We build transfer machines and machine-tool feed axes, and some of those axes stand upright.
We need an AC servo motor with a built-in holding brake and position encoder. Our amplifier stays in its own cabinet.

1. Volume: 6,000 a year.
2. Output: 4.4 kW at 1,500 rpm from a 200 V three-phase amplifier; 28.4 N m continuous, 71.1 N m peak, top speed 3,000 rpm. The amplifier gives 32.8 A continuously and 84 A at peak.
3. Mounting: 180 mm square flange, pilot 114.3 h7 and 3.2 mm high, four 13.5 mm holes on a 200 mm circle. Our fitters put the M12 bolts in from behind.
4. Shaft: 35 mm diameter, ending 79 mm in front of the mounting face, with a keyway for a 10 x 8 key and an M12 end thread.
5. Shaft loads, at its end: 1,470 N radial and 490 N axial. Bearings must last 20,000 h at 1,500 rpm.
6. Space: at most 310 mm behind the mounting face, and 160 mm from the shaft's axis to the top of the connectors. On the other three sides nothing may pass the flange's outline. At most 32 kg.
7. Brake: holds at least 40 N m when its 24 V supply fails, and draws no more than 1 A. The held shaft may rock by 1 degree. It parks the axis; it doesn't stop it.
8. Position: at least 100,000 counts a turn, sent over RS-485 from a 5 V supply. The angle within a turn must be known at switch-on, without a battery.
9. Surroundings: coolant spray, oil against the mounting face, air up to 40 °C. IP67 except where the shaft comes out. We have no air or water to cool it.
10. Cables: our plugs fit receptacles MS3102A24-10P (power, earth, brake) and MS3102A20-29P (encoder). Both must face the same side, square to the shaft.
11. Service: the encoder must be replaceable with the motor still on the machine.

**Design reasoning**

**What the numbers ask for**

28.4 N m at 1,500 rpm (157 rad/s) is 4.46 kW, so the shaft can be driven directly. The hard cases are the 71.1 N m peak, the side load at the shaft's end, an upright axis hanging on the brake, and heat that must leave through a sealed case without a fan.

**Dividing up 310 mm**

From the mounting face I stack an 18 mm flange, a 158 mm frame, a 53 mm rear bracket with most of the brake inside, 4 mm of encoder base and gasket, and a 44 mm cover: 277 mm in all.

The rear bearing could sit in front of the brake or behind it. In front, the bearings would be about 150 mm apart, and lining dust would share a space with the encoder. Behind it, the span is 196.5 mm and the bracket's wall and bearing separate the two. The price is that the brake's disc must pass over the 62 mm bearing at assembly, so its spline has to be larger than that.

**Shaft and bearings**

The side load acts 97.5 mm ahead of the front bearing's middle. That bearing carries 1,470 x 294 / 196.5 = 2,200 N and the rear one 730 N. The shaft steps up from 35 mm through the seal's track to a 45 mm bearing, a 6209. Axially it carries up to 740 N: the 490 N load, a 170 N spring behind the rear bearing and, on an upright axis, the rotor's weight of about 80 N. Together that equals 0.56 x 2,200 + 1.9 x 740 = 2,640 N. With a rating of about 33 kN it lasts (33 / 2.64)³ = 1,950 million turns, some 21,700 h at 1,500 rpm. The C45 shaft bends at 26 MPa beside its 35 mm step (1,470 N x 75 mm over 4,210 mm³). Even tripled by the notch there, that is 79 MPa, against some 200 MPa that C45 endures; peak torque adds only 8 MPa of shear.

The front bearing locates the shaft, so heat growth moves the rear end and not the customer's pinion. A retainer clamps its outer ring. The forward pull of 740 N falls on four M4 screws, which clamp with about 1,500 N each at 1.2 N m. The rear 6206 slides in its seat against the wave spring.

**Torque from a 105 mm stack**

The rotor is 96 mm over its magnets and 105 mm long. The rated torque needs 19 kPa of shear at its surface, a moderate figure for a motor cooled only by its case. Eight poles lie in four rows, each turned 3.75 degrees from the last to smooth the cogging. Glass tape 0.4 mm thick holds the magnets and leaves a 0.8 mm running gap.

Winding through the mouths of a one-piece stator is slow and fills the slots poorly. Separate tooth segments wind easily, but the bore then depends on twelve joints. I use a star of twelve teeth joined by 0.6 mm bridges at the bore. Wound bobbins slide on from outside, and a yoke ring is shrunk over them. Each coil has 55 turns of 1.4 mm wire. Four coils share a phase's current, so each carries 8.2 A, or 5.3 A/mm². I expect 29 N m at 32.8 A and 71 N m at 84 A, to be tested.

**Getting heat out and torque in**

The frame is an aluminium 6063 extrusion with fins on three sides. Cast instead, with 1 degree of draft, its walls would change by 2.8 mm over their length. The profile's corners are open: each mounting hole has 15 mm from its centre to the tube, enough for an M12 head from behind. The frame's own M10 screws therefore stand 15 degrees away from the mounting holes.

The frame is shrunk on the stator with 0.1 mm of interference. Aluminium outgrows steel by 0.0018 mm a kelvin on 160 mm, so the grip is gone at about 75 °C, and the motor will run hotter. A tighter fit would still rely on friction, and would squeeze the yoke and add iron loss. I add a steel key, 6 mm wide, through the frame's wall into the yoke. At peak torque it takes 71.1 / 0.08 = 890 N, about 40 MPa on its 8 mm straight flank. The connector box shuts it in.

**Holding an upright axis**

Twelve springs of 101 N press a lined disc between an armature and a fixed plate. At 60.4 mm mean radius and a friction of 0.40, two faces hold 1,212 x 2 x 0.0604 x 0.40 = 59 N m. One face would give 29, which is too little. The coil takes 18.5 W, or 0.77 A. I estimate a pull of 2,250 N across the new 0.2 mm gap with a low supply and a hot coil.

The disc floats on a 24-tooth spline with 0.08 mm of play a flank. That allows 0.3 degrees; the hub's key and the armature's guides bring the total to about 0.6. The gap has no adjuster: three spacers are faced to suit each armature and disc.

**Knowing the angle**

A magnetic sensor would sit close behind the brake's coil, so I choose an optical one. Its glass disc has tracks of 1,024, 1,023 and 992 lines, whose phases together give the angle at switch-on. Each of the 1,024 lines is split in 128, which makes 131,072 counts. The encoder has its own small bearings, and a flat leaf spring keeps its body from turning while letting it follow the shaft.

**Keeping coolant out**

O-rings seal both ends of the frame, the retainer and the encoder's base. Flat nitrile gaskets, 1 mm thick and squeezed to 0.8, seal the boxes, the lid and the receptacles. Under the connector box, the power receptacle and the encoder's cover, bosses or brass sleeves set that squeeze, so the screws can't crush the rubber. The lid and the encoder's receptacle have no such stops, so there it depends on how far the screws are tightened; both need spacer sleeves before release. A 45 x 62 x 7 lip seal faces the machine's oil. Its hardened track runs at 7 m/s at top speed.

**How the pieces are made**

At 6,000 a year, dies and moulds pay.
- The thick flange is gravity die-cast in A356 and turned.
- The retainer, rear bracket, encoder body, encoder cover and connector box are pressure die-cast in A380, with draft, fairly even walls and stock only on working faces.
- The 210 star and 210 yoke sheets are stamped from 0.5 mm electrical steel and bonded.
- Stator bobbins and the lead duct are moulded in PPS-GF40, which stands the winding's heat.
- Shaft, rotor core and magnet body are turned.
- The brake's plates are blanked and ground, and its hub is sintered.

Bearings, the lip seal, O-rings, magnets, the wave spring, receptacles and screws are bought.

**Wires**

Three sleeved phase leads leave the resin at the stator's rear, follow its rim under cable ties and rise through a 20 x 24 mm opening into the connector box. The earth lead goes to a screw on the frame. Two brake wires run through a moulded duct to a socket under a lid, where a short plugged link joins the brake. A looped harness joins the encoder's board to its receptacle.

**Building and servicing it**

The stator is lowered into the hot frame, the key is set and the resin poured. The connector box follows, then the rotor with its flange. The rear bracket goes on with the brake held open by 24 V while the shaft turns slowly, so that the splines find each other.

For service, four screws free the encoder's cover. A new encoder must be set to the magnets: with the brake open, direct current holds the rotor while the hub is turned to zero and tightened. An upright axis must first be propped, then uncoupled or counterbalanced, so that its weight doesn't turn the rotor, which needs up to 45 degrees of free travel to reach its pole.

**Check against the brief**

- Output: 4.4 kW by design; continuous torque, peak torque and top speed to be tested. My 29 and 71 N m leave no real margin over 28.4 and 71.1; if the motor falls short, the stack must grow. I estimate the winding near 110 °C in 40 °C air, also to be tested.
- Mounting face, shaft and both receptacles: met, with a 114.29 mm pilot, 13.5 mm holes on 200 mm, a 35 mm shaft ending at 79 mm, and both receptacles on top.
- Bearing life: met by calculation for fatigue, but narrowly, with 21,700 h against 20,000 on an upright axis under both shaft loads. That takes a 6209 rated at 32.2 kN or more; makers differ, so the parts list must state it. The grease's life in the hot motor is to be tested.
- Space: met, with 277 of 310 mm behind the face, 142 of 160 mm to the connector's top, and a 178 mm frame behind the 180 mm flange.
- Mass: met, about 29 of 32 kg.
- Brake: met by calculation, at 59 N m, 0.77 of 1 A and 0.6 of 1 degree. It holds 40 N m until friction falls to 0.27. Release to be tested.
- Position: 131,072 counts and no battery by design, but not shown yet. The board's detector, interpolator and 5 V RS-485 driver aren't in the model; they must be chosen and tested.
- IP67: to be tested, once the lid and the encoder's receptacle have their spacer sleeves. The shaft's lip seal is outside it.
- Encoder service: met, with the angle setting described above.
- Volume: the processes suit 6,000 a year.

Four more weak spots stay open. Above 75 °C the key alone locates the stator against turning, apart from the resin's bond; a hot run at peak torque must prove them. The winding has no temperature sensor, so the amplifier's overload trip must protect it. The customer has to confirm that trip, or a sensor must be added on spare encoder pins, with a new hole for its wires through the bracket's wall. The brake can't be adjusted for wear; I expect it to release up to a gap of 0.38 mm, after which it needs shorter spacers. Closing the rear needs a 24 V supply on the bench.

design.py (build123d, millimetres) builds the pieces and their assembly, and ends with product, the parts list, where each made piece names the folder of its shop programs. Its other words: bodies: what moves as one, the first standing still; joins: how the copies of a body hold; joints: a tree, each at 0 in the pose drawn; after: joints that move first; stops: copies that meet at the end of a range; springs: their two ends; cables: drawn only; order: each copy with the way it comes from, and how far; show: about six seconds of the product at work; stands: false if it is held, hung or bolted down; mounted: what a wall, door or bench holds; part_of: the larger machine; in_place: wound, tied or threaded where it sits; yearly: how many are made in a year; spec: the ratings, loads, sizes and flows of such a product; drives: what moves each axis; tools: tool points with their payload. Part 1 of 3:

FILE: design.py
"""AC servo motor: 180 mm flange, 4.4 kW, 200 V, with holding brake and serial encoder."""

import math

from build123d import *


# The motor's own axes: z along the shaft from the mounting face, y toward the connectors.
# Contours are lists of (radius, z).

PITCH = {2: 0.4, 3: 0.5, 4: 0.7, 5: 0.8, 6: 1.0, 10: 1.5, 12: 1.75}
TAP_DRILL = {2: 1.6, 3: 2.5, 4: 3.3, 5: 4.2, 6: 5.0, 10: 8.5, 12: 10.2}
CLEAR = {2: 2.2, 3: 3.4, 4: 4.5, 5: 5.5, 6: 6.6, 10: 11.0}
CAST_STOCK, DIE_STOCK = 1.0, 0.5  # left on gravity and pressure castings for machining
GASKET, GASKET_GAP = 1.0, 0.8  # nitrile sheet, free and squeezed
EDGE_BREAK = 0.3  # on the cut edges that a hand meets
ROOT_ROUND = 0.5  # between the drum and the cheeks of both kinds of bobbin


def polar(radius, angle):
    return radius * math.cos(math.radians(angle)), radius * math.sin(math.radians(angle))


def ring_of(radius, count, first=0):
    return [polar(radius, first + 360 * k / count) for k in range(count)]


def square_of(half):
    return [(half, half), (-half, half), (-half, -half), (half, -half)]


# Mounting face: the 180 mm servo flange, pilot 114.3 h7, four holes on PCD 200
FLANGE, FLANGE_CORNER, FLANGE_THICK, FLANGE_DRAFT = 180, 28, 18, 2
AXIS_HEIGHT = FLANGE / 2
MOUNT_HOLES, MOUNT_HOLE = ring_of(100, 4, 45), 13.5
PILOT_R, PILOT_HIGH = 114.29 / 2, 3.2
RELIEF_R, RELIEF_DEEP = (62.5, 78.5), 1.5
RECESS_R, RECESS_DEEP = 54, 4.7
TIE_R, TIE_ANGLE = 92, 60  # the M10 screws at both ends of the frame
TIE_HOLES = ring_of(TIE_R, 4, TIE_ANGLE)
TIE_BORE, TIE_SINK, TIE_THREAD, LOCK_WASHER = 17, 13, 24, 2.5
DOWEL_AT, DOWEL, DOWEL_LONG, DOWEL_CLEAR = (-40, 80), 5, 12, 5.2  # clocks flange and bracket

# Bearings as bore, outside, width, inner ring's shoulder, outer ring's shoulder
FRONT_BEARING, FRONT_BEARING_Z = (45, 85, 19, 57, 75), -28  # 6209
REAR_BEARING, REAR_BEARING_Z = (30, 62, 16, 40, 53), -223  # 6206
ENCODER_BEARING = (12, 21, 5, 14.9, 18.6)  # 6801
OIL_SEAL = (45, 62, 7)
SEAL_FLOOR = -6.5  # the step that the seal's back lies on, clear of the turning circlip

# Frame
FRAME_FRONT, FRAME_LONG = -FLANGE_THICK, 158
FRAME_REAR = FRAME_FRONT - FRAME_LONG
FRAME_HALF, SIDE_HALF, TUBE_R, BORE_R = 89, 55, 85, 80
FIN_PITCH, FIN_GAP, FIN_GAPS = 7.5, 4.5, 14
BOSS_GAPS, BOSS_GAP_DEEP = 2, 2  # the gaps over a screw boss are shallow
TOP_GROOVE_X, TOP_GROOVE, TOP_GROOVE_DEEP = 30.5, 5, 6
SERRATION, SERRATION_PITCH, SERRATIONS, TUBE_SERRATIONS = 1.2, 2, 10, 6
LEAD_SLOT, LEAD_SLOT_CORNER, LEAD_SLOT_Z = (20, 24), 4.5, -156.5

# Both registers, each with a groove that stretches an O-ring 153 x 2 by 2.5 %
SPIGOT_R, SPIGOT_LONG, SPIGOT_GROOVE, SPIGOT_GROOVE_R = 79.95, 6.5, (2, 4.7), 78.45
FRAME_LEAD_IN = (0.8, 1.8)

# Stator: a star of twelve teeth takes the wound bobbins from outside, and a yoke ring closes it
SHEET, SHEETS, TEETH = 0.5, 210, 12
STACK, STACK_FRONT = SHEET * SHEETS, -42
STACK_REAR, STACK_MIDDLE = STACK_FRONT - STACK, STACK_FRONT - STACK / 2
SHRINK_FIT = 0.1  # the frame goes on at 150 C and grips up to 75 C; beyond that the key takes the torque
STATOR_KEY, STATOR_KEY_LONG, STATOR_KEY_HIGH, STATOR_KEY_Z, KEY_NOTCH_R = 6, 14, 12, -136, 77  # the key fills a slot through the frame's wall, under the connector box
KEY_LEAD_IN = 1
STATOR_R, STATOR_BORE_R = BORE_R + SHRINK_FIT / 2, 49.2
TOOTH, TOOTH_TIP, TOOTH_ROOT, SLOT_MOUTH, BRIDGE, SLOT_CORNER = 15, 50.8, 70.2, 3, 0.6, 0.3
TOOTH_END, YOKE_FIT, NOTCH_PLAY = 71.4, 0.02, 0.03  # the yoke goes on at 150 C
SLOT_ANGLE = 180 / TEETH
LINER, LINER_DRAFT, TOOTH_PLAY, STACK_PLAY, COIL_GAP = 0.8, 0.15, 0.05, 0.2, 0.8
DRUM_HIGH, DRUM_CORNER, CHEEK_HIGH, CHEEK_HALVES = 2.7, 2.5, 12.5, (13.5, 18.3)
WIRE, COIL_TAILS = 1.4, [(66, -4.5), (66, 4.5)]
STAR_BOARD_R, STAR_BOARD_THICK, STAR_BOARD_Z = (51, 72), 2, STACK_REAR - CHEEK_HIGH
TAIL_HOLE, LEAD_HOLE, LEAD_PAD_R, LEAD_ANGLES = 1.7, 3.4, 66, (225, 255, 285)
POTTING_FRONT, POTTING_REAR, POTTING_NOTCH_R = -28, -163.5, 75
LEAD, LEAD_LANES, LEAD_Z, TIE_BAND, CABLE_TIE_ANGLES = 4, (65.5, 61, 56.5), POTTING_REAR - 3.1, (2.5, 1), (132, 166, 200)

# Rotor: eight poles in four rows, skewed by one cogging period
CORE_R, CORE_BORE, MAGNET_THICK, WRAP = 44, 50, 4, 0.4
POLES, ROWS, MAGNET_LONG, MAGNET_ARC, SKEW = 8, 4, 26, 38, 3.75
BALANCE_HOLES, BALANCE_HOLE, BALANCE_DEEP = ring_of(35, 12), 5, 8

# Shaft end: 35 x 76, keyway for a DIN 6885 key 10 x 8, M12 centre thread
SHAFT_END, SHAFT_D, SHAFT_STEP, END_THREAD = 79, 35, 3, 25
KEY, KEY_HIGH, KEYWAY_DEEP, KEYWAY_LONG, KEYWAY_ANGLE = 10, 8, 5, 65, 180
TRACK_D, TRACK_LEAD_IN = 44.85, (41.5, 2.9)  # DIN 3760: h11, hardened, and under the bore of the bearing that passes over it
COLLAR_D, NECK_D, TAIL_D, STUB_D = 55, 44, 20, 9
TAIL_END, STUB_END, STUB_THREAD = -233, -247, 9
FRONT_CLIP, HUB_CLIP = (42.5, 1.75), (33, 1.5)  # DIN 471 groove diameter and ring thickness

# Bearing retainer
RETAINER_R, RETAINER_FACE, RETAINER_DISH_R = 52.5, 2.5, 37
RETAINER_UNDER = 0.2 - RECESS_DEEP  # stands clear of the flange, so that its screws, at 1.2 N m, clamp the bearing
RETAINER_HOLES, RETAINER_BORE, RETAINER_SINK, RETAINER_THREAD = ring_of(47, 4, 45), 8, 4.2, 11
POCKET_R, POCKET_ARC, POCKET_OFF, POCKET_DEEP = (41, 49), 27, 19, 3.5
RETAINER_GROOVE, RETAINER_GROOVE_R = (-5.9, -7.9), 41.35  # stretches an O-ring 81 x 1.5 by 2 %

# Rear bracket, from its joint face
BRACKET_LONG, BRACKET_PLATE, BOSS_LONG, BOSS_WIDE, SPOT_FACE = 53, 5, 42, 27, 20
BRACKET_FIN, BRACKET_FINS, BRACKET_RIB_X, BRACKET_RIB_LONG = 3.6, 11, (-46.5, -29.5), 47
BRACKET_FLOOR, BRACKET_HOLE_R, BRAKE_SEAT_R, WAVE_GAP = -48.5, 25, 75, 2.5
BRACKET_PAD_R = 74
CREEP_GROOVE, CREEP_GROOVE_R = (-38, -40), 32.25  # an O-ring 62 x 1.5 keeps the rear bearing from creeping in its warm seat
LID, LID_THICK, LID_Z, LID_HOLES, LID_THREAD = 41, 3, -197, square_of(16), 7
INSPECTION = (25, 34)  # reaches the brake's gap and both its sockets

# Brake, from its pole face
BRAKE_R, BRAKE_BORE_R, BRAKE_THICK, POLE_Z = 74.5, 36.1, 30.5, -187.5
WINDOW_R, WINDOW_DEEP, BRAKE_LEAD_HOLE, SOCKET_SEAT = (46, 61), 24, 4, (8, 5)
BRAKE_CIRCLE_R, SPACER_CIRCLE_R, SPACER_ANGLE = 67.5, 69, 30
SPRING_PLACES, SPACER_PLACES = ring_of(BRAKE_CIRCLE_R, 12, 15), ring_of(SPACER_CIRCLE_R, 3, SPACER_ANGLE)
SEAL_WASHER = (6.7, 11, 1)  # under the screws that pass the bracket's wall
BRAKE_HOLES, BRAKE_DOWEL_AT = ring_of(BRAKE_CIRCLE_R, 3, 60), polar(BRAKE_CIRCLE_R, 0)
SPACER_THREAD, BRAKE_THREAD = 11, 12
BRAKE_GAP, ARMATURE, DISC, PLATE = 0.2, 5.8, 5, 5.8
SPACER_D, SPACER_LONG = 9, BRAKE_GAP + ARMATURE + DISC  # each set is faced to suit its measured armature and disc, within 0.02
ARMATURE_BORE_R, ARMATURE_NOTCH, PLATE_R, PLATE_EAR, PLATE_SINK = 36, SPACER_D + 0.2, (38, 65), 7, 11.2
DISC_R = SPACER_CIRCLE_R - SPACER_D / 2 - 0.8  # the spacers keep the loose disc within reach of the hub's lead-in
LINING_R, WEB_SINK, DISC_LEAD_IN, LINING_STOCK = 57, 0.5, 1, 0.3
SPRING_D, SPRING_WIRE, SPRING_COILS, SPRING_FREE, SPRING_FITTED, SPRING_POCKET = 10, 1.6, 6, 23.4, 18, 11
BOBBIN_HIGH, BOBBIN_WALL = 23, 1
HUB_FRONT, HUB_LONG, HUB_CHAMFER, TOOTH_LEAD_IN, HUB_KEY_LONG = -170, 24, 0.7, (2, 1.2), 22
HUB_REAR = HUB_FRONT - HUB_LONG
SPLINES, SPLINE_R = 24, (31.5, 34.5)  # the rear bearing passes through the disc
SPLINE_PLAY, SPLINE_RELIEF = 0.08, 0.45  # on each flank, which lets the held shaft rock 0.3 degrees; at root and tip

# The duct that carries the brake's leads from the stator to the lid's window, from the potting's rear face
DUCT_X, DUCT_Y, DUCT_LONG, DUCT_WIDE, DUCT_HIGH, DUCT_WALL, DUCT_PLAY = 7, 67.5, 22.8, 8.4, 4.5, 1.2, 0.8
DUCT_ROOT, DUCT_TAB = 2, (10, 5)  # the root stands on the connection board; the tab's length, and its height over the duct's underside, which clears the board's rim

# Encoder housing; these pieces have z toward the rear
BASE_Z, BASE_THICK = FRAME_REAR - BRACKET_LONG, 3.2
COVER_LONG, COVER_R, COVER_WALL, COVER_RIM, COVER_RIM_R, COVER_SQUARE = 44, 47.5, 3, 4, 53, 90
COVER_HOLES, COVER_THREAD = square_of(39), 7.5
COVER_RIBS, COVER_RIB, COVER_RIB_LONG = 40, 2.6, 39
TURRET, TURRET_TOP, SIGNAL_Z = 42, 63, -256
BASE_HOLES, BASE_THREAD = ring_of(38, 4), 7.5
SLEEVE, SLEEVE_FIT = 7, 0.08  # brass sleeves in the plastic base take the screws' clamp
LEAF_SLEEVE, COVER_SLEEVE = (3.2, SLEEVE, 6), (4.3, SLEEVE, BASE_THICK + GASKET_GAP)
BASE_GROOVE_R = (46, 48.1)  # O-ring 92.5 x 1.5

# Encoder, from the leaf spring's rear face
LEAF, LEAF_R, LEAF_WIDE, LEAF_BORE, LEAF_SLOT = 0.3, 43, 46, 14, 5
BLADE, LEAF_SLIT, LEAF_FOOT, LEAF_EAR = 1.2, 1.2, (9, 8.5), 14
LEAF_WINDOW, LEAF_HORN, HORN_HEAD = 21, 28, 3
ENCODER_Z = BASE_Z - LEAF_SLEEVE[2] - LEAF
ENCODER_R, ENCODER_FOOT, ENCODER_SEAT, ENCODER_TOP = 26.5, 1.5, 3, 19
BEARING_SHIM = (18, 20.9, 0.5)
ENCODER_FEET, FOOT_BOSS, ENCODER_POSTS, POST_THREAD = ring_of(18.5, 2, 90), 8, ring_of(23.5, 3), 5.5
TRACK_AT, LAMP_SEAT, LAMP_BOSS, LAMP_HOLE = polar(17.5, 180), 5.5, 9, (4.8, 5.5)
CODE_DISC_R, CODE_DISC_Z, CODE_DISC_THICK, ENCODER_NECK, ENCODER_HUB_END = 19.5, 15.7, 1, 10, 24
HUB_FLATS, HUB_FLATS_LONG = 8, 3  # above the board: a spanner turns the disc to the magnets and holds it while the screw is tightened
BOARD_THICK, BOARD_HOLE, SOCKET_AT, LAMP_PADS = 1.6, 11, (0, 19.5), [(-24, -1.25), (-24, 1.25)]

# Latching headers as width, depth, height, and height with the plug
BOARD_HEADER, BRAKE_HEADER, PLUG_OFF = (9.5, 4.25, 4, 7.3), (5.9, 4.5, 6, 8), 0.3

# Connector box and the MIL-DTL-5015 receptacles MS3102A24-10P and MS3102A20-29P
BOX, BOX_HIGH, BOX_WALL, BOX_Z, BOX_TAIL = 46, 27, 3, -138, (42, 14.5, 4)
BOX_HOLES, BOX_THREAD = [(x, y) for y in (-8, 8, 32) for x in (-15.3, 15.3)], 7.3
FLOOR_HOLES, TAIL_HOLES, TAIL_SINK = BOX_HOLES[:4], BOX_HOLES[4:], 8
BOX_FOOT, POST_TOP = 7, 5.4  # bare bosses pass through both gaskets: they set the squeeze, and earth box and shell to the frame
POWER_SHELL = dict(flange=44.5, holes=34.9, hole=3.7, barrel=38.1, high=21, mouth=33.6, back=35)  # coupling thread 1 1/2-18 UNEF
SIGNAL_SHELL = dict(flange=38.1, holes=29.4, hole=3.1, barrel=31.75, high=19, mouth=27.4, back=28)  # coupling thread 1 1/4-18 UNEF
SIGNAL_HOLE, SIGNAL_POSTS = SIGNAL_SHELL["back"] + 1, square_of(SIGNAL_SHELL["holes"] / 2)
SHELL_FLANGE, SHELL_BACK, CUP_END, INSERT_COLLAR, COUPLING_LONG = 3.2, 8, -12.5, 3, 16
POWER_PINS, POWER_PIN = [*(polar(9, 150 - 60 * k) for k in range(6)), (0, 0)], 3.6  # A to G
SIGNAL_PINS, SIGNAL_PIN = [*ring_of(9.8, 11, 90), *ring_of(4.9, 5, 90), (0, 0)], 1.6
EARTH_Z, EARTH_THREAD, LUG, LUG_TURN, LUG_RISE = -123.5, 6.3, 0.8, 140, 35
EARTH_WASHER, SMALL_WASHER = (4.3, 8, 0.5), (3.2, 6, 0.4)

# Blank labels on the top land as width, length, x, z
LABEL = 0.1
RATING_LABEL, ORDER_LABEL, SERIAL_LABEL = (54, 30, 0, -99), (25, 35, 0, -64.5), (9, 26, 22, -63)


def half_section(contour):
    """A third figure rounds its corner."""
    with BuildSketch(Plane.XZ) as section:
        Polygon(*[corner[:2] for corner in contour], align=None)
        for r, z, radius in (corner for corner in contour if len(corner) == 3):
            fillet(section.vertices().sort_by_distance((r, z))[0], radius)
    return section.sketch


def beyond(contour, z):
    """What a turning tool takes off: all between a contour and the plane at z."""
    return half_section([*contour, (contour[-1][0], z), (contour[0][0], z)])


def tube_section(inner, outer, z0, z1):
    return half_section([(inner, z0), (outer, z0), (outer, z1), (inner, z1)])


def drill_depth(size, thread):
    return thread + 1.6 * PITCH[size]


def tapped(size, depth):
    """A blind tapped hole at each current location."""
    Hole(size / 2, depth)
    Hole(TAP_DRILL[size] / 2, drill_depth(size, depth))


def face_up(z):
    return Location((0, 0, z))


def face_down(places, z):
    return [Location((x, y, z), (180, 0, 0)) for x, y in places]


def face_top(places, y, z):
    """Places on a face that looks toward the connectors; their second coordinate runs to the rear."""
    return [Location((x, y, z - along), (-90, 0, 0)) for x, along in places]


def spigot_groove(face, way):
    return tube_section(SPIGOT_GROOVE_R, SPIGOT_R + 1, *(face + way * z for z in SPIGOT_GROOVE))


# ---------------------------------------------------------------- front end

FLANGE_HUB_END, FLANGE_LIP_R, FLANGE_WEB = -32, 39, -12
FLANGE_FACE = [(130, 0), (PILOT_R, 0), (PILOT_R, PILOT_HIGH - 0.5), (PILOT_R - 0.5, PILOT_HIGH), (RECESS_R - 2, PILOT_HIGH)]
FLANGE_BORE = [(RECESS_R + 0.3, PILOT_HIGH), (RECESS_R, PILOT_HIGH - 0.3), (RECESS_R, -RECESS_DEEP), (FRONT_BEARING[1] / 2 + 0.5, -RECESS_DEEP),
               (FRONT_BEARING[1] / 2, -RECESS_DEEP - 0.8), (FRONT_BEARING[1] / 2, FRONT_BEARING_Z), (FLANGE_LIP_R, FRONT_BEARING_Z), (FLANGE_LIP_R, FLANGE_HUB_END - 1)]
FLANGE_BACK = [(130, FRAME_FRONT), (SPIGOT_R, FRAME_FRONT), (SPIGOT_R, FRAME_FRONT - SPIGOT_LONG + 0.5), (SPIGOT_R - 0.5, FRAME_FRONT - SPIGOT_LONG), (73, FRAME_FRONT - SPIGOT_LONG)]


def flange_casting():
    back, spigot = FRAME_FRONT - CAST_STOCK, FRAME_FRONT - SPIGOT_LONG - CAST_STOCK
    with BuildPart() as casting:
        with BuildSketch(Plane.XY.offset(CAST_STOCK)):
            RectangleRounded(FLANGE, FLANGE, FLANGE_CORNER)
        extrude(amount=back - CAST_STOCK, taper=FLANGE_DRAFT)
        # Pilot and register
        revolve(half_section([(0, PILOT_HIGH + CAST_STOCK), (58.3, PILOT_HIGH + CAST_STOCK), (58.5, CAST_STOCK, 1.5), (61, CAST_STOCK), (81.6, -10), (81.1, spigot), (0, spigot)]), Axis.Z)
        # Dish for the coil ends, round the bearing's hub
        revolve(half_section([(0, -40), (75.5, -40), (75.5, spigot), (74.8, FLANGE_WEB, 3), (0, FLANGE_WEB)]), Axis.Z, mode=Mode.SUBTRACT)
        revolve(half_section([(0, FLANGE_WEB + 1), (58, FLANGE_WEB + 1), (58, FLANGE_WEB), (53, FLANGE_WEB, 3), (52.6, -20, 3), (47.5, -27, 3), (47, FLANGE_HUB_END),
                              (0, FLANGE_HUB_END)]), Axis.Z)
        with BuildSketch(Plane.XY.offset(FLANGE_WEB + 1)):  # ribs
            with PolarLocations(63, 8):
                Rectangle(30, 6)
        extrude(amount=-9, taper=3)
        # Cored bore, and the ring relief that stays as cast
        revolve(half_section([(0, 6), (52.9, 6), (52.5, CAST_STOCK - RECESS_DEEP, 1.5), (41.4, CAST_STOCK - RECESS_DEEP), (40.6, FRONT_BEARING_Z + CAST_STOCK, 1.5),
                              (37.9, FRONT_BEARING_Z + CAST_STOCK), (37.6, FLANGE_HUB_END - 1), (0, FLANGE_HUB_END - 1)]), Axis.Z, mode=Mode.SUBTRACT)
        revolve(half_section([(RELIEF_R[0] - 0.3, 2), (RELIEF_R[0], -RELIEF_DEEP), (RELIEF_R[1], -RELIEF_DEEP), (RELIEF_R[1] + 0.3, 2)]), Axis.Z, mode=Mode.SUBTRACT)
    return casting.part


def make_front_flange():
    with BuildPart() as flange:
        add(flange_casting())
        revolve(beyond(FLANGE_FACE, 10), Axis.Z, mode=Mode.SUBTRACT)
        revolve(beyond([*FLANGE_BORE, (0, FLANGE_BORE[-1][1])], 10), Axis.Z, mode=Mode.SUBTRACT)
        revolve(beyond(FLANGE_BACK, -40), Axis.Z, mode=Mode.SUBTRACT)
        revolve(spigot_groove(FRAME_FRONT, -1), Axis.Z, mode=Mode.SUBTRACT)
        with Locations(*MOUNT_HOLES):
            Hole(MOUNT_HOLE / 2)
        with Locations(*TIE_HOLES):
            CounterBoreHole(CLEAR[10] / 2, TIE_BORE / 2, TIE_SINK)
        with Locations(face_up(-RECESS_DEEP)), Locations(*RETAINER_HOLES):
            tapped(4, RETAINER_THREAD)
        with Locations(*face_down([DOWEL_AT], FRAME_FRONT)):
            Hole(DOWEL_CLEAR / 2, DOWEL_LONG / 2 + 1)
    return flange.part


RETAINER_END, RETAINER_SPIGOT_R, SEAL_LIP_R = FRONT_BEARING_Z + FRONT_BEARING[2], FRONT_BEARING[1] / 2 - 0.03, 29
RETAINER_BACK = [(RETAINER_R + 1, RETAINER_UNDER), (RETAINER_SPIGOT_R, RETAINER_UNDER), (RETAINER_SPIGOT_R, RETAINER_END + 0.4), (RETAINER_SPIGOT_R - 0.4, RETAINER_END), (37, RETAINER_END)]
RETAINER_SEAT = [(OIL_SEAL[1] / 2 + 0.6, 1), (OIL_SEAL[1] / 2, 0), (OIL_SEAL[1] / 2, SEAL_FLOOR), (SEAL_LIP_R - 1, SEAL_FLOOR)]


def pocket_outline():
    with BuildSketch() as pocket:
        Circle(POCKET_R[1])
        Circle(POCKET_R[0], mode=Mode.SUBTRACT)
        Polygon((0, 0), polar(60, -POCKET_ARC / 2), polar(60, POCKET_ARC / 2), align=None, mode=Mode.INTERSECT)
        fillet(pocket.vertices(), 2)
    return pocket.sketch


def retainer_casting():
    back, end = RETAINER_UNDER - DIE_STOCK, RETAINER_END - DIE_STOCK
    with BuildPart() as casting:
        # Plate with a dished middle; behind it the spigot and the seal's collar
        revolve(half_section([(RETAINER_R, back), (RETAINER_R - 0.3, RETAINER_FACE - 0.5), (RETAINER_R - 0.8, RETAINER_FACE), (RETAINER_DISH_R + 1, RETAINER_FACE),
                              (RETAINER_DISH_R - 1, 0.5, 1), (30.7, 0.5), (30.3, SEAL_FLOOR + DIE_STOCK), (SEAL_LIP_R, SEAL_FLOOR + DIE_STOCK), (SEAL_LIP_R + 0.1, -8.4),
                              (33.8, -8.4), (34.2, -3, 1), (38, -3, 1), (38.4, end), (42.9, end), (43.1, back)]), Axis.Z)
        with BuildSketch(Plane.XY.offset(RETAINER_FACE)):
            for quarter in range(0, 360, 90):
                for side in (-1, 1):
                    add(pocket_outline(), rotation=quarter + side * POCKET_OFF)
        extrude(amount=-POCKET_DEEP, taper=10, mode=Mode.SUBTRACT)
    return casting.part


def make_bearing_retainer():
    with BuildPart() as retainer:
        add(retainer_casting())
        revolve(beyond(RETAINER_BACK, -15), Axis.Z, mode=Mode.SUBTRACT)
        revolve(beyond(RETAINER_SEAT, 5), Axis.Z, mode=Mode.SUBTRACT)
        revolve(tube_section(RETAINER_GROOVE_R, 44, *RETAINER_GROOVE), Axis.Z, mode=Mode.SUBTRACT)
        with Locations(face_up(RETAINER_FACE)), Locations(*RETAINER_HOLES):
            CounterBoreHole(CLEAR[4] / 2, RETAINER_BORE / 2, RETAINER_SINK)
    return retainer.part


# ---------------------------------------------------------------- frame, from its front end

STATOR_STOP = STACK_REAR - FRAME_FRONT
FRAME_BORE = [(BORE_R + FRAME_LEAD_IN[0], 0), (BORE_R, -FRAME_LEAD_IN[1]), (BORE_R, STATOR_STOP), (BORE_R - 0.6, STATOR_STOP), (BORE_R - 0.6, STATOR_STOP - 10),
              (BORE_R, STATOR_STOP - 13), (BORE_R, FRAME_LEAD_IN[1] - FRAME_LONG), (BORE_R + FRAME_LEAD_IN[0], -FRAME_LONG)]


def frame_profile():
    """The extrusion: a tube with three finned sides, a top land and a screw boss at one end of each side."""
    gaps = [(k - (FIN_GAPS - 1) / 2) * FIN_PITCH for k in range(FIN_GAPS)]
    floors = [math.sqrt((TUBE_R + FIN_GAP / 2) ** 2 - y * y) - FIN_GAP / 2 for y in gaps]
    floors[:BOSS_GAPS] = [FRAME_HALF - BOSS_GAP_DEEP] * BOSS_GAPS
    with BuildSketch() as profile:
        Circle(TUBE_R)
        Rectangle(2 * FRAME_HALF, 2 * SIDE_HALF)
        Rectangle(2 * SIDE_HALF, 2 * FRAME_HALF)
        with Locations(Rot(0, 0, 0), Rot(0, 0, 180), Rot(0, 0, 270)):
            with Locations(*[(floor, y) for floor, y in zip(floors, gaps)]):
                SlotOverall(40, FIN_GAP, align=(Align.MIN, Align.CENTER), mode=Mode.SUBTRACT)
        with Locations(*[(side * TOP_GROOVE_X, FRAME_HALF) for side in (-1, 1)]):
            RectangleRounded(TOP_GROOVE, 2 * TOP_GROOVE_DEEP, 1, mode=Mode.SUBTRACT)
        fillet([v for v in profile.vertices() if max(abs(v.X), abs(v.Y)) > FRAME_HALF - 0.01], 0.8)
        # Fine serrations on the flanks and floors of the corner notches
        with PolarLocations(0, 4):
            with Locations(*[(FRAME_HALF - 3 - k * SERRATION_PITCH, side * SIDE_HALF) for k in range(SERRATIONS) for side in (-1, 1)]):
                RegularPolygon(SERRATION / 2, 4, mode=Mode.SUBTRACT)
            pitch = math.degrees(SERRATION_PITCH / TUBE_R)
            with PolarLocations(TUBE_R, TUBE_SERRATIONS, 45 - pitch * (TUBE_SERRATIONS - 1) / 2, pitch * TUBE_SERRATIONS):
                RegularPolygon(SERRATION / 2, 4, mode=Mode.SUBTRACT)
        Circle(BORE_R - 1.2, mode=Mode.SUBTRACT)
    return profile.sketch


def make_frame():
    with BuildPart() as frame:
        extrude(frame_profile(), amount=-FRAME_LONG)
        revolve(half_section([(0, 0), *FRAME_BORE, (0, -FRAME_LONG)]), Axis.Z, mode=Mode.SUBTRACT)
        with Locations(*TIE_HOLES, *face_down(TIE_HOLES, -FRAME_LONG)):
            tapped(10, TIE_THREAD)
        with Locations(DOWEL_AT, *face_down([DOWEL_AT], -FRAME_LONG)):
            Hole(DOWEL / 2, DOWEL_LONG / 2 + 2)
        with Locations(*face_top(BOX_HOLES, FRAME_HALF, BOX_Z - FRAME_FRONT)):
            tapped(4, BOX_THREAD)
        with Locations(*face_top([(0, 0)], FRAME_HALF, EARTH_Z - FRAME_FRONT)):
            tapped(4, EARTH_THREAD)
        with BuildSketch(Plane(face_top([(0, 0)], FRAME_HALF, LEAD_SLOT_Z - FRAME_FRONT)[0])):
            RectangleRounded(*LEAD_SLOT, LEAD_SLOT_CORNER)
            with Locations((0, LEAD_SLOT_Z - STATOR_KEY_Z)):
                SlotOverall(STATOR_KEY_LONG, STATOR_KEY, rotation=90)
        extrude(amount=-12, mode=Mode.SUBTRACT)
        land = frame.faces().filter_by(Plane.XZ).group_by(Axis.Y)[-1].sort_by(SortBy.AREA)[-1]
        chamfer(land.inner_wires().sort_by_distance((0, FRAME_HALF, STATOR_KEY_Z - FRAME_FRONT))[0].edges(), KEY_LEAD_IN)
    return frame.part


def label_outline(label):
    with BuildSketch() as outline:
        RectangleRounded(label[0], label[1], 1.5)
    return outline.sketch


def make_rating_label():
    with BuildPart() as label:
        extrude(label_outline(RATING_LABEL), amount=LABEL)
    return label.part


def make_order_label():
    with BuildPart() as label:
        extrude(label_outline(ORDER_LABEL), amount=LABEL)
    return label.part


def make_serial_label():
    with BuildPart() as label:
        extrude(label_outline(SERIAL_LABEL), amount=LABEL)
    return label.part


# ---------------------------------------------------------------- stator


def coil_edge(x):
    """How far from the middle of its tooth a coil may reach, x from the axis: resin fills the gap to the next phase."""
    return x * math.tan(math.radians(SLOT_ANGLE)) - COIL_GAP / 2 / math.cos(math.radians(SLOT_ANGLE))


def make_star_lamination():
    """Thin bridges hold the teeth together round the bore."""
    with BuildPart() as star:
        with BuildSketch() as outline:
            RegularPolygon(TOOTH_TIP, TEETH, major_radius=False, rotation=SLOT_ANGLE)
            with PolarLocations(TOOTH_END, TEETH):
                Rectangle(TOOTH_END - STATOR_BORE_R, TOOTH, align=(Align.MAX, Align.CENTER))
            with PolarLocations(STATOR_BORE_R + BRIDGE, TEETH, SLOT_ANGLE):
                Rectangle(6, SLOT_MOUTH, align=(Align.MIN, Align.CENTER), mode=Mode.SUBTRACT)
            fillet(outline.vertices(), SLOT_CORNER)
            Circle(STATOR_BORE_R, mode=Mode.SUBTRACT)
        extrude(amount=SHEET)
    return star.part


def make_yoke_lamination():
    """A shallow notch keys the end of each tooth; the keyway in the rim lies behind a tooth, where the yoke has iron to spare."""
    with BuildSketch() as inside:
        RegularPolygon(TOOTH_ROOT, TEETH, major_radius=False, rotation=SLOT_ANGLE)
        with PolarLocations(TOOTH_END - YOKE_FIT, TEETH):
            Rectangle(5, TOOTH + 2 * NOTCH_PLAY, align=(Align.MAX, Align.CENTER))
        fillet(inside.vertices(), SLOT_CORNER)
    with BuildPart() as yoke:
        with BuildSketch():
            Circle(STATOR_R)
            add(inside.sketch, mode=Mode.SUBTRACT)
            with Locations((0, KEY_NOTCH_R)):
                RectangleRounded(STATOR_KEY + NOTCH_PLAY, STATOR_KEY, SLOT_CORNER, align=(Align.CENTER, Align.MIN), mode=Mode.SUBTRACT)
        extrude(amount=SHEET)
    return yoke.part


def make_stator_key():
    with BuildPart() as key:
        with BuildSketch():
            SlotOverall(STATOR_KEY_LONG, STATOR_KEY, rotation=90)
        extrude(amount=STATOR_KEY_HIGH)
    return key.part


DRUM_HALF, DRUM_END = TOOTH / 2 + LINER + LINER_DRAFT, STACK / 2 + DRUM_HIGH
COIL_SPAN = (TOOTH_TIP + LINER + LINER_DRAFT, TOOTH_ROOT - LINER - LINER_DRAFT)
TOOTH_MIDDLE = (TOOTH_TIP + TOOTH_ROOT) / 2


def make_stator_bobbin():
    shoulder = DRUM_END - LINER_DRAFT
    with BuildPart() as bobbin:
        with BuildSketch(Plane.YZ.offset(TOOTH_TIP)) as drum:
            Polygon((DRUM_HALF, shoulder), (0, DRUM_END), (0, -DRUM_END), (DRUM_HALF, -shoulder), align=None)
            fillet([v for v in drum.vertices() if abs(v.X) > 1], DRUM_CORNER)
        extrude(amount=TOOTH_ROOT - TOOTH_TIP)
        with BuildSketch():  # the cheeks cover the tooth's tip and the yoke out to the middle of the slot
            for back, inward, half in zip((TOOTH_TIP, TOOTH_ROOT), (1, -1), CHEEK_HALVES):
                edge, crown = back + inward * LINER, back + inward * (LINER + LINER_DRAFT)
                Polygon(*[(back, 0), (crown, 0), (edge, half), (back, half)][::inward], align=None)
        extrude(amount=STACK / 2 + CHEEK_HIGH, both=True)
        flank = bobbin.faces().sort_by_distance((TOOTH_MIDDLE, DRUM_HALF, 0))[0]
        fillet(flank.edges().filter_by(Axis.Z), ROOT_ROUND)
        mirror(about=Plane.XZ)
        with BuildSketch(Plane.YZ.offset(TOOTH_MIDDLE)):  # the tooth's opening
            Rectangle(TOOTH + 2 * TOOTH_PLAY, STACK + 2 * STACK_PLAY)
        extrude(amount=TOOTH_ROOT - TOOTH_MIDDLE, taper=-0.6, both=True, mode=Mode.SUBTRACT)
        for end in (0, -1):  # both mouths lead onto the tooth
            fillet(bobbin.faces().sort_by(Axis.X)[end].inner_wires()[0].edges(), ROOT_ROUND + LINER)
    return bobbin.part


def coil_envelope(inner, outer):
    """55 turns, laid 11, 11, 11, 11, 7 and 4 on the open bobbin, with both wire ends standing up through the connection board."""
    build = coil_edge(outer) - DRUM_HALF
    with BuildPart() as coil:
        with BuildSketch(Plane.YZ.offset(outer)):
            RectangleRounded(2 * coil_edge(outer), 2 * (DRUM_END + build), DRUM_CORNER + build)
        extrude(amount=inner - outer, taper=SLOT_ANGLE)
        with BuildSketch(Plane.XY.offset(STAR_BOARD_Z - STAR_BOARD_THICK - 0.8 - STACK_MIDDLE)):
            with Locations(*COIL_TAILS):
                Circle(WIRE / 2)
        extrude(amount=6)
    return coil.part


def make_stator_coil():
    with BuildPart() as coil:
        add(coil_envelope(*COIL_SPAN))
        with BuildSketch(Plane.YZ):
            RectangleRounded(2 * DRUM_HALF, 2 * DRUM_END, DRUM_CORNER)
        extrude(amount=BORE_R, mode=Mode.SUBTRACT)
        fillet(coil.edges(Select.NEW), ROOT_ROUND)
    return coil.part


def make_connection_board():
    with BuildPart() as board:
        with BuildSketch():
            Circle(STAR_BOARD_R[1])
            Circle(STAR_BOARD_R[0], mode=Mode.SUBTRACT)
            with PolarLocations(0, TEETH), Locations(*COIL_TAILS):
                Circle(TAIL_HOLE / 2, mode=Mode.SUBTRACT)
            with Locations(*[polar(LEAD_PAD_R, a) for a in LEAD_ANGLES]):
                Circle(LEAD_HOLE / 2, mode=Mode.SUBTRACT)
        extrude(amount=STAR_BOARD_THICK)
    return board.part


TOOTH_PLACES = [Rot(0, 0, 2 * SLOT_ANGLE * k) for k in range(TEETH)]
DUCT_PLACE = Pos(DUCT_X, DUCT_Y, POTTING_REAR) * Rot(-90, 0, 0)


def make_lead_duct():
    """A channel with the socket at its far end; its root and the holed tab are cast into the potting."""
    (tab, rise), inside, bend = DUCT_TAB, DUCT_WIDE - 2 * DUCT_WALL, DUCT_WALL / 2
    with BuildPart() as channel:
        with BuildSketch(Plane.XY.offset(DUCT_WALL)) as floor:
            Rectangle(inside, 2 * DUCT_LONG, align=(Align.CENTER, Align.MIN))
            fillet(floor.vertices(), 2 * bend)
        extrude(amount=DUCT_HIGH, taper=-0.6)
        fillet(channel.faces().sort_by(Axis.Z)[0].edges(), bend)
    with BuildPart() as duct:
        with BuildSketch():
            with Locations((0, -DUCT_ROOT / 2)):
                Rectangle(DUCT_WIDE, DUCT_ROOT / 2 + DUCT_LONG, align=(Align.CENTER, Align.MIN))
        extrude(amount=DUCT_HIGH, taper=0.6)
        add(channel.part, mode=Mode.SUBTRACT)
        with BuildSketch(Plane.XY.offset(DUCT_WALL)):  # the socket's seat is square
            with Locations((0, DUCT_LONG - BRAKE_HEADER[1] - 0.1)):
                Rectangle(inside, DUCT_LONG, align=(Align.CENTER, Align.MIN))
        extrude(amount=DUCT_HIGH, taper=-0.6, mode=Mode.SUBTRACT)
        with BuildSketch(Plane.YZ) as root:  # root and tab
            Polygon((0.06 - DUCT_ROOT, 0), (-0.2, 0), (-0.3, rise + DUCT_WALL), (-tab, rise + DUCT_WALL), (-tab, rise), (-DUCT_ROOT, rise), align=None)
            fillet(root.vertices().sort_by_distance((-DUCT_ROOT, rise))[0], bend)
            fillet(root.vertices().sort_by_distance((0, rise + DUCT_WALL))[0], bend + DUCT_WALL)
        extrude(amount=DUCT_WIDE / 2 - 0.5, both=True)
        with Locations((0, 3.5 - tab)):
            Hole(1.5)
    return duct.part


def make_stator_potting():
    """Poured under vacuum in the frame, round a mandrel: it insulates the coils and leads their heat away."""
    front, rear, board = (z - STACK_MIDDLE for z in (POTTING_FRONT, POTTING_REAR, STAR_BOARD_Z))
    shoulder = [(r, z + FRAME_FRONT - STACK_MIDDLE) for r, z in FRAME_BORE[3:6]]
    with BuildPart() as wound_tooth:
        add(coil_envelope(*COIL_SPAN))
        for back, face, half in zip((TOOTH_TIP, TOOTH_ROOT), COIL_SPAN, CHEEK_HALVES):
            with Locations(((back + face) / 2, 0)):
                Box(abs(face - back), 2 * half, STACK + 2 * CHEEK_HIGH)
    with BuildPart() as potting:
        for end, way, wall in ((front, 1, [(BORE_R, STACK / 2)]), (rear, -1, shoulder)):
            revolve(half_section([(STATOR_BORE_R + 0.2, way * STACK / 2), *wall, (BORE_R, end), (STATOR_BORE_R + 1.2, end), (STATOR_BORE_R + 0.2, end - way)]), Axis.Z)
        with Locations((0, POTTING_NOTCH_R, rear)):  # a plug in the frame's opening keeps the leads' way free
            Box(LEAD_SLOT[0] + 2, 10, -rear - STACK / 2, align=(Align.CENTER, Align.MIN, Align.MIN), mode=Mode.SUBTRACT)
        with BuildSketch():  # resin fills each slot's mouth and the gap between its two coils
            with PolarLocations(STATOR_BORE_R + BRIDGE + 0.1, TEETH, SLOT_ANGLE):
                Rectangle(2.2, SLOT_MOUTH - 0.2, align=(Align.MIN, Align.CENTER))
                Rectangle(22.6, COIL_GAP, align=(Align.MIN, Align.CENTER))
        extrude(amount=STACK / 2, both=True)
        with Locations(*TOOTH_PLACES):
            add(wound_tooth.part, mode=Mode.SUBTRACT)
        with Locations(Pos(0, 0, -STACK_MIDDLE) * DUCT_PLACE):
            add(make_lead_duct(), mode=Mode.SUBTRACT)
        revolve(tube_section(*STAR_BOARD_R, board, board - STAR_BOARD_THICK), Axis.Z, mode=Mode.SUBTRACT)
        with BuildSketch(Plane.XY.offset(rear)):  # wells where the three leads come out
            for angle in LEAD_ANGLES:
                with Locations(Rot(0, 0, angle) * Pos(LEAD_PAD_R - 1, -4.5)):
                    SlotOverall(18, 8, rotation=90)
        extrude(amount=board - STAR_BOARD_THICK / 2 - rear, mode=Mode.SUBTRACT)
    return potting.part


def make_cable_tie():
    (wide, thick), span, tight = TIE_BAND, LEAD_LANES[0] - LEAD_LANES[-1], LEAD - 0.6  # pulled into the leads' sleeves
    with BuildPart() as tie:
        with BuildSketch(Plane.XZ):
            SlotCenterToCenter(span, tight + 2 * thick)
            with Locations((span / 2 + tight / 2 + 2, -0.5)):  # the head
                Rectangle(3.5, 4)
            SlotCenterToCenter(span, tight, mode=Mode.SUBTRACT)
        extrude(amount=wide / 2, both=True)
    return tie.part


# ---------------------------------------------------------------- rotor

FRONT_SEAT_R, CORE_SEAT_R, HUB_SEAT_R, REAR_SEAT_R, STUB_R = 45.01 / 2, 50.07 / 2, 34.98 / 2, 30.01 / 2, (STUB_D - 0.02) / 2
REAR_SHOULDER, FRONT_CLIP_Z = REAR_BEARING_Z + REAR_BEARING[2], FRONT_BEARING_Z + FRONT_BEARING[2]
SHAFT_FRONT = [(SHAFT_D / 2 - 1, SHAFT_END), (SHAFT_D / 2, SHAFT_END - 1), (SHAFT_D / 2, SHAFT_STEP + 1), (SHAFT_D / 2 + 1, SHAFT_STEP), (TRACK_LEAD_IN[0] / 2, SHAFT_STEP),
               (TRACK_D / 2, SHAFT_STEP - TRACK_LEAD_IN[1]), (TRACK_D / 2, FRONT_CLIP_Z + 1), (FRONT_SEAT_R, FRONT_CLIP_Z + 1), (FRONT_SEAT_R, FRONT_BEARING_Z),
               (COLLAR_D / 2 - 0.5, FRONT_BEARING_Z), (COLLAR_D / 2, FRONT_BEARING_Z - 0.5), (COLLAR_D / 2, STACK_FRONT)]
SHAFT_REAR = [(CORE_SEAT_R, STACK_FRONT), (CORE_SEAT_R, STACK_REAR), (CORE_SEAT_R - 0.5, STACK_REAR - 2), (NECK_D / 2, STACK_REAR - 2), (NECK_D / 2, HUB_FRONT + 0.5),
              (NECK_D / 2 - 0.5, HUB_FRONT), (HUB_SEAT_R, HUB_FRONT), (HUB_SEAT_R, REAR_SHOULDER + 0.5), (HUB_SEAT_R - 0.5, REAR_SHOULDER), (REAR_SEAT_R, REAR_SHOULDER),
              (REAR_SEAT_R, REAR_BEARING_Z), (REAR_SEAT_R - 0.5, REAR_BEARING_Z - 1), (TAIL_D / 2, REAR_BEARING_Z - 1), (TAIL_D / 2, TAIL_END + 0.5), (TAIL_D / 2 - 0.5, TAIL_END),
              (STUB_R, TAIL_END), (STUB_R, STUB_END + 0.5), (STUB_R - 0.5, STUB_END)]
CLIP_GROOVES = [(FRONT_CLIP[0] / 2, FRONT_CLIP_Z, FRONT_CLIP_Z + FRONT_CLIP[1] + 0.1), (HUB_CLIP[0] / 2, HUB_REAR - HUB_CLIP[1] - 0.1, HUB_REAR)]
END_CENTRE, STUB_CENTRE = 14, 5  # mouths of the 60 degree centres
HUB_MIDDLE = HUB_FRONT - HUB_LONG / 2


def make_shaft():
    with BuildPart() as shaft:
        revolve(half_section([(0, SHAFT_END), *SHAFT_FRONT, *SHAFT_REAR, (0, STUB_END)]), Axis.Z)
        for radius, z0, z1 in CLIP_GROOVES:
            revolve(tube_section(radius, COLLAR_D / 2, z0, z1), Axis.Z, mode=Mode.SUBTRACT)
        with Locations(face_up(SHAFT_END)):
            tapped(12, END_THREAD)
            CounterSinkHole(TAP_DRILL[12] / 2, END_CENTRE / 2, END_THREAD, 60)
        with Locations(*face_down([(0, 0)], STUB_END)):
            tapped(4, STUB_THREAD)
            CounterSinkHole(TAP_DRILL[4] / 2, STUB_CENTRE / 2, STUB_THREAD, 60)
        with BuildSketch(Plane.YZ.offset(SHAFT_D / 2 - KEYWAY_DEEP)):
            with Locations((0, SHAFT_END)):
                SlotOverall(2 * KEYWAY_LONG, KEY, rotation=90)
            with Locations((0, HUB_MIDDLE)):
                SlotOverall(HUB_KEY_LONG, KEY, rotation=90)
        extrude(amount=KEY_HIGH, mode=Mode.SUBTRACT)
    return shaft.part


CORE_OUTSIDE = [(CORE_R - 0.3, STACK), (CORE_R, STACK - 0.3), (CORE_R, 0.3), (CORE_R - 0.3, 0)]
CORE_INSIDE = [(CORE_BORE / 2 + 1, STACK), (CORE_BORE / 2, STACK - 1), (CORE_BORE / 2, 1), (CORE_BORE / 2 + 1, 0)]


def make_rotor_core():
    with BuildPart() as core:
        revolve(half_section([*CORE_OUTSIDE, *reversed(CORE_INSIDE)]), Axis.Z)
        with Locations(*[(x, y, STACK) for x, y in BALANCE_HOLES], *face_down(BALANCE_HOLES, 0)):
            Hole(BALANCE_HOLE / 2, BALANCE_DEEP)
    return core.part


def make_magnet():
    edge, crown, outer = MAGNET_ARC / 2, MAGNET_ARC / 2 - 7, CORE_R + MAGNET_THICK
    with BuildPart() as magnet:
        with BuildSketch():  # the gap widens toward both edges, against cogging
            with BuildLine():
                CenterArc((0, 0), CORE_R, -edge, 2 * edge)
                CenterArc((0, 0), outer, -crown, 2 * crown)
                for side in (-1, 1):
                    Polyline(polar(CORE_R, side * edge), polar(outer - 1.2, side * edge), polar(outer, side * crown))
            make_face()
        extrude(amount=MAGNET_LONG / 2, both=True)
    return magnet.part


def make_rotor_wrap():
    with BuildPart() as wrap:
        revolve(tube_section(CORE_R + MAGNET_THICK, CORE_R + MAGNET_THICK + WRAP, 0, STACK), Axis.Z)
    return wrap.part


def make_balance_weight():
    with BuildPart() as weight:
        Cylinder(BALANCE_HOLE / 2 - 0.02, BALANCE_DEEP - 1, align=(Align.CENTER, Align.CENTER, Align.MAX))
    return weight.part


# ---------------------------------------------------------------- rear bracket, from its joint face

BRAKE_SEAT, REAR_SEAT, REAR_BOSS_TOP = POLE_Z - BRAKE_THICK - FRAME_REAR, REAR_BEARING_Z - WAVE_GAP - FRAME_REAR, REAR_SHOULDER - FRAME_REAR + 2
BRAKE_PILOT_R, REAR_BORE_R = BRAKE_BORE_R - 0.15, 62.02 / 2  # the rear bearing slides in its seat
BRACKET_FACE = [(110, 0), (SPIGOT_R, 0), (SPIGOT_R, SPIGOT_LONG - 0.5), (SPIGOT_R - 0.5, SPIGOT_LONG), (75, SPIGOT_LONG)]
BRACKET_BORE = [(REAR_BORE_R + 0.8, REAR_BOSS_TOP + 0.3), (REAR_BORE_R, REAR_BOSS_TOP - 1), (REAR_BORE_R, REAR_SEAT), (BRACKET_HOLE_R, REAR_SEAT), (BRACKET_HOLE_R, -BRACKET_LONG - 1)]
BRACKET_BACK = [(BRACKET_PAD_R + 1.5, -BRACKET_LONG), (BRACKET_HOLE_R - 2, -BRACKET_LONG)]


def inspection_core():
    with BuildPart() as core:
        with BuildSketch(Plane(face_top([(0, 0)], FRAME_HALF + 2, LID_Z - FRAME_REAR)[0])):
            RectangleRounded(*INSPECTION, 4)
        extrude(amount=-19, taper=2.5)
    return core.part


def boss_cores():
    """The screw holes, each with a pocket that thins its boss, and leads for the holes that are drilled"""
    with BuildPart() as cores:
        with BuildSketch(Plane.XY.offset(1)):
            with PolarLocations(84.8, 4, TIE_ANGLE + 1):
                SlotOverall(22, 7, rotation=90)
        extrude(amount=4 - BOSS_LONG, taper=1.5)
        with Locations(face_up(-BOSS_LONG - 1)), Locations(*TIE_HOLES):
            Cone(CLEAR[10] / 2, CLEAR[10] / 2 + 0.9, BOSS_LONG + 2, align=(Align.CENTER, Align.CENTER, Align.MIN))
        with Locations((*DOWEL_AT, 1), *[(*polar(84.3, a), 1) for a in (114, 120)], *[(x, y, BRAKE_SEAT + 1) for x, y in (*BRAKE_HOLES, BRAKE_DOWEL_AT)]):
            Cone(1.9, 2.3, DOWEL_LONG / 2 + 1.5, align=(Align.CENTER, Align.CENTER, Align.MAX))
    return cores.part

def bracket_casting():
    root, top = Plane.XY.offset(1 - BRACKET_PLATE), SPIGOT_LONG + DIE_STOCK
    boss_long = BOSS_LONG + DIE_STOCK - BRACKET_PLATE + 1
    with BuildPart() as fins:
        with BuildSketch(root):
            with Locations(Rot(0, 0, 0), Rot(0, 0, 180), Rot(0, 0, 270)):
                with Locations(*[(75, (FIN_GAPS / 2 - k) * FIN_PITCH) for k in range(BRACKET_FINS)]):
                    Rectangle(43, BRACKET_FIN)
            Rectangle(2 * FRAME_HALF - 5, 2 * FRAME_HALF - 5, mode=Mode.INTERSECT)
        extrude(amount=1 - boss_long, taper=1)
        revolve(half_section([(0, 0), (103, 0), (92, -BOSS_LONG), (0, -BOSS_LONG)]), Axis.Z, mode=Mode.INTERSECT)
    with BuildPart() as casting:
        # A plate of the frame's outline, and the cup for the brake
        for turn in (0, 90):
            with BuildSketch(Plane.XY.offset(DIE_STOCK)):
                RectangleRounded(2 * FRAME_HALF, 2 * SIDE_HALF, 1.5, rotation=turn)
            extrude(amount=-BRACKET_PLATE - DIE_STOCK, taper=1)
        revolve(half_section([(0, top), (80.4, top), (80.7, DIE_STOCK), (TUBE_R, DIE_STOCK), (TUBE_R - 0.2, -BRACKET_PLATE), (82.5, -BRACKET_PLATE, 1), (81.3, -46),
                              (77, 0.6 - BRACKET_LONG), (BRACKET_PAD_R + 0.5, 0.6 - BRACKET_LONG), (BRACKET_PAD_R, -BRACKET_LONG - DIE_STOCK), (0, -BRACKET_LONG - DIE_STOCK)]), Axis.Z)
        add(fins.part)
        with BuildSketch(root):  # screw bosses
            with PolarLocations(0, 4), Locations((FRAME_HALF - 0.2, 0.2 - SIDE_HALF)):
                RectangleRounded(32, BOSS_WIDE, 2, align=(Align.MAX, Align.MIN))
        extrude(amount=-boss_long, taper=1)
        with BuildSketch(root):  # the rib beside the lid
            with Locations((BRACKET_RIB_X[0], FRAME_HALF - 0.2)):
                RectangleRounded(BRACKET_RIB_X[1] - BRACKET_RIB_X[0], 28, 2, align=(Align.MIN, Align.MAX))
        extrude(amount=BRACKET_PLATE - 1 - BRACKET_RIB_LONG, taper=1.5)
        for z, wide in ((-BRACKET_RIB_LONG, 9), (-9, 7)):  # cored out from the rear
            with BuildSketch(Plane.XY.offset(z)):
                with Locations((sum(BRACKET_RIB_X) / 2, 78.7)):
                    SlotCenterToCenter(3.6, wide, rotation=90)
        loft(mode=Mode.SUBTRACT)
        with BuildSketch(Plane.XY.offset(DIE_STOCK)):  # the lid's pad
            with Locations((0, FRAME_HALF + 1.1)):
                Rectangle(LID + 3, 16, align=(Align.CENTER, Align.MAX))
        extrude(amount=-LID - 2.5, taper=1)
        # The room inside, with the bearing's boss and the bosses on its floor
        revolve(half_section([(0, top), (76.9, top), (75.8, BRACKET_FLOOR, 3), (37, BRACKET_FLOOR, 1.5), (36.3, REAR_BOSS_TOP), (30.7, REAR_BOSS_TOP),
                              (30.2, REAR_SEAT + DIE_STOCK), (24.6, REAR_SEAT + DIE_STOCK), (24.3, -BRACKET_LONG - 1), (0, -BRACKET_LONG - 1)]), Axis.Z, mode=Mode.SUBTRACT)
        for places, radius, high in (([*BRAKE_HOLES, BRAKE_DOWEL_AT], 6.5, DIE_STOCK), (COVER_HOLES, 4.5, -0.5), (BASE_HOLES, 4, -0.5)):
            with BuildSketch(Plane.XY.offset(BRACKET_FLOOR - 0.5)):
                with Locations(*places):
                    Circle(radius)
            extrude(amount=BRAKE_SEAT + high - BRACKET_FLOOR + 0.5, taper=3)
        add(inspection_core(), mode=Mode.SUBTRACT)
        add(boss_cores(), mode=Mode.SUBTRACT)
    return casting.part


def make_rear_bracket():
    with BuildPart() as bracket:
        add(bracket_casting())
        revolve(beyond(BRACKET_FACE, 10), Axis.Z, mode=Mode.SUBTRACT)
        revolve(beyond([*BRACKET_BORE, (0, BRACKET_BORE[-1][1])], 0), Axis.Z, mode=Mode.SUBTRACT)
        revolve(beyond(BRACKET_BACK, -60), Axis.Z, mode=Mode.SUBTRACT)
        revolve(spigot_groove(0, 1), Axis.Z, mode=Mode.SUBTRACT)
        revolve(tube_section(REAR_BORE_R - 1, CREEP_GROOVE_R, *CREEP_GROOVE), Axis.Z, mode=Mode.SUBTRACT)
        revolve(tube_section(BRAKE_PILOT_R, BRAKE_SEAT_R, BRAKE_SEAT, 0), Axis.Z, mode=Mode.SUBTRACT)
        with Locations(*face_down(TIE_HOLES, -BOSS_LONG - 1)):  # spot faces
            Hole(SPOT_FACE / 2, 1)
        with Locations(*face_down(BRAKE_HOLES, -BRACKET_LONG)):
            Hole(CLEAR[6] / 2, 12)
        with Locations(*face_down(COVER_HOLES, -BRACKET_LONG)):
            tapped(4, COVER_THREAD)
        with Locations(*face_down(BASE_HOLES, -BRACKET_LONG)):
            tapped(3, BASE_THREAD)
        with Locations(DOWEL_AT):
            Hole(DOWEL_CLEAR / 2, DOWEL_LONG / 2 + 1)
        with Locations((*BRAKE_DOWEL_AT, BRAKE_SEAT)):
            Hole(DOWEL_CLEAR / 2, DOWEL_LONG / 2 + 1)
        with Locations((0, FRAME_HALF, 0)):  # the lid's pad is milled level with the frame
            Box(LID + 6, 3, 2 * BRACKET_LONG, align=(Align.CENTER, Align.MIN, Align.CENTER), mode=Mode.SUBTRACT)
        with Locations(*face_top(LID_HOLES, FRAME_HALF, LID_Z - FRAME_REAR)):
            tapped(3, LID_THREAD)
    return bracket.part


def make_lid():
    with BuildPart() as lid:
        with BuildSketch():
            RectangleRounded(LID, LID, 2)
            with Locations(*LID_HOLES):
                Circle(CLEAR[3] / 2, mode=Mode.SUBTRACT)
        extrude(amount=LID_THICK)
    return lid.part


def square_gasket(side, opening, holes, size=3):
    with BuildSketch() as gasket:
        RectangleRounded(side, side, 2)
        add(opening, mode=Mode.SUBTRACT)
        with Locations(*holes):
            Circle(size / 2 + 0.1, mode=Mode.SUBTRACT)
    return gasket.sketch


def make_lid_gasket():
    opening = RectangleRounded(*INSPECTION, 4)
    with BuildPart() as gasket:
        extrude(square_gasket(LID, opening, LID_HOLES), amount=GASKET)
    return gasket.part


# ---------------------------------------------------------------- brake

BRAKE_OUTSIDE = [(BRAKE_R - 0.5, 0), (BRAKE_R, -0.5), (BRAKE_R, 0.5 - BRAKE_THICK), (BRAKE_R - 0.5, -BRAKE_THICK)]
BRAKE_INSIDE = [(BRAKE_BORE_R + 0.5, 0), (BRAKE_BORE_R, -0.5), (BRAKE_BORE_R, 1 - BRAKE_THICK), (BRAKE_BORE_R + 1, -BRAKE_THICK)]


def make_magnet_body():
    with BuildPart() as body:
        revolve(half_section([*BRAKE_OUTSIDE, *reversed(BRAKE_INSIDE)]), Axis.Z)
        revolve(tube_section(*WINDOW_R, -WINDOW_DEEP, 0), Axis.Z, mode=Mode.SUBTRACT)
        with Locations(*SPRING_PLACES):
            Hole(SPRING_POCKET / 2, SPRING_FITTED - BRAKE_GAP)
        with Locations(*SPACER_PLACES):
            tapped(5, SPACER_THREAD)
        with Locations(*face_down(BRAKE_HOLES, -BRAKE_THICK)):
            tapped(6, BRAKE_THREAD)
        with Locations(*face_down([BRAKE_DOWEL_AT], -BRAKE_THICK)):
            Hole(DOWEL / 2, DOWEL_LONG / 2 + 2)
        with Locations(*face_top([(0, 0)], BRAKE_R, -WINDOW_DEEP / 2)):
            CounterBoreHole(BRAKE_LEAD_HOLE / 2, SOCKET_SEAT[0] / 2, SOCKET_SEAT[1], BRAKE_R - WINDOW_R[1] + 1)
    return body.part


BOBBIN_R = (WINDOW_R[0] + 0.15, WINDOW_R[1] - 0.6)
BRAKE_COIL = [(BOBBIN_R[0] + BOBBIN_WALL + 0.1, BOBBIN_WALL + 0.1, ROOT_ROUND), (BOBBIN_R[1], BOBBIN_WALL - 0.1),
              (BOBBIN_R[1], BOBBIN_HIGH - BOBBIN_WALL + 0.1), (BOBBIN_R[0] + BOBBIN_WALL + 0.1, BOBBIN_HIGH - BOBBIN_WALL - 0.1, ROOT_ROUND)]


def make_brake_bobbin():
    mouth, knee = BOBBIN_R[0] + 0.15, ROOT_ROUND + BOBBIN_WALL
    with BuildPart() as bobbin:
        revolve(half_section([(mouth, 0, knee), (BOBBIN_R[1], 0), (BOBBIN_R[1], BOBBIN_HIGH), (mouth, BOBBIN_HIGH, knee), (BOBBIN_R[0], BOBBIN_HIGH / 2)]), Axis.Z)
        revolve(half_section(BRAKE_COIL), Axis.Z, mode=Mode.SUBTRACT)
    return bobbin.part


def make_brake_coil():
    with BuildPart() as coil:
        revolve(half_section(BRAKE_COIL), Axis.Z)
    return coil.part


def make_brake_potting():
    top = WINDOW_DEEP - 0.3
    with BuildPart() as potting:
        revolve(half_section([(WINDOW_R[0], top), (WINDOW_R[1], top), (WINDOW_R[1], 0), (BOBBIN_R[1], 0), (BOBBIN_R[1], BOBBIN_HIGH), (WINDOW_R[0], BOBBIN_HIGH)]), Axis.Z)
        with Locations(*face_top([(0, 0)], WINDOW_R[1], WINDOW_DEEP / 2)):
            Hole(BRAKE_LEAD_HOLE / 2, 2)
    return potting.part


def make_brake_spring():
    with BuildPart() as spring:
        revolve(tube_section(SPRING_D / 2 - SPRING_WIRE, SPRING_D / 2, 0, SPRING_FITTED), Axis.Z)
    return spring.part
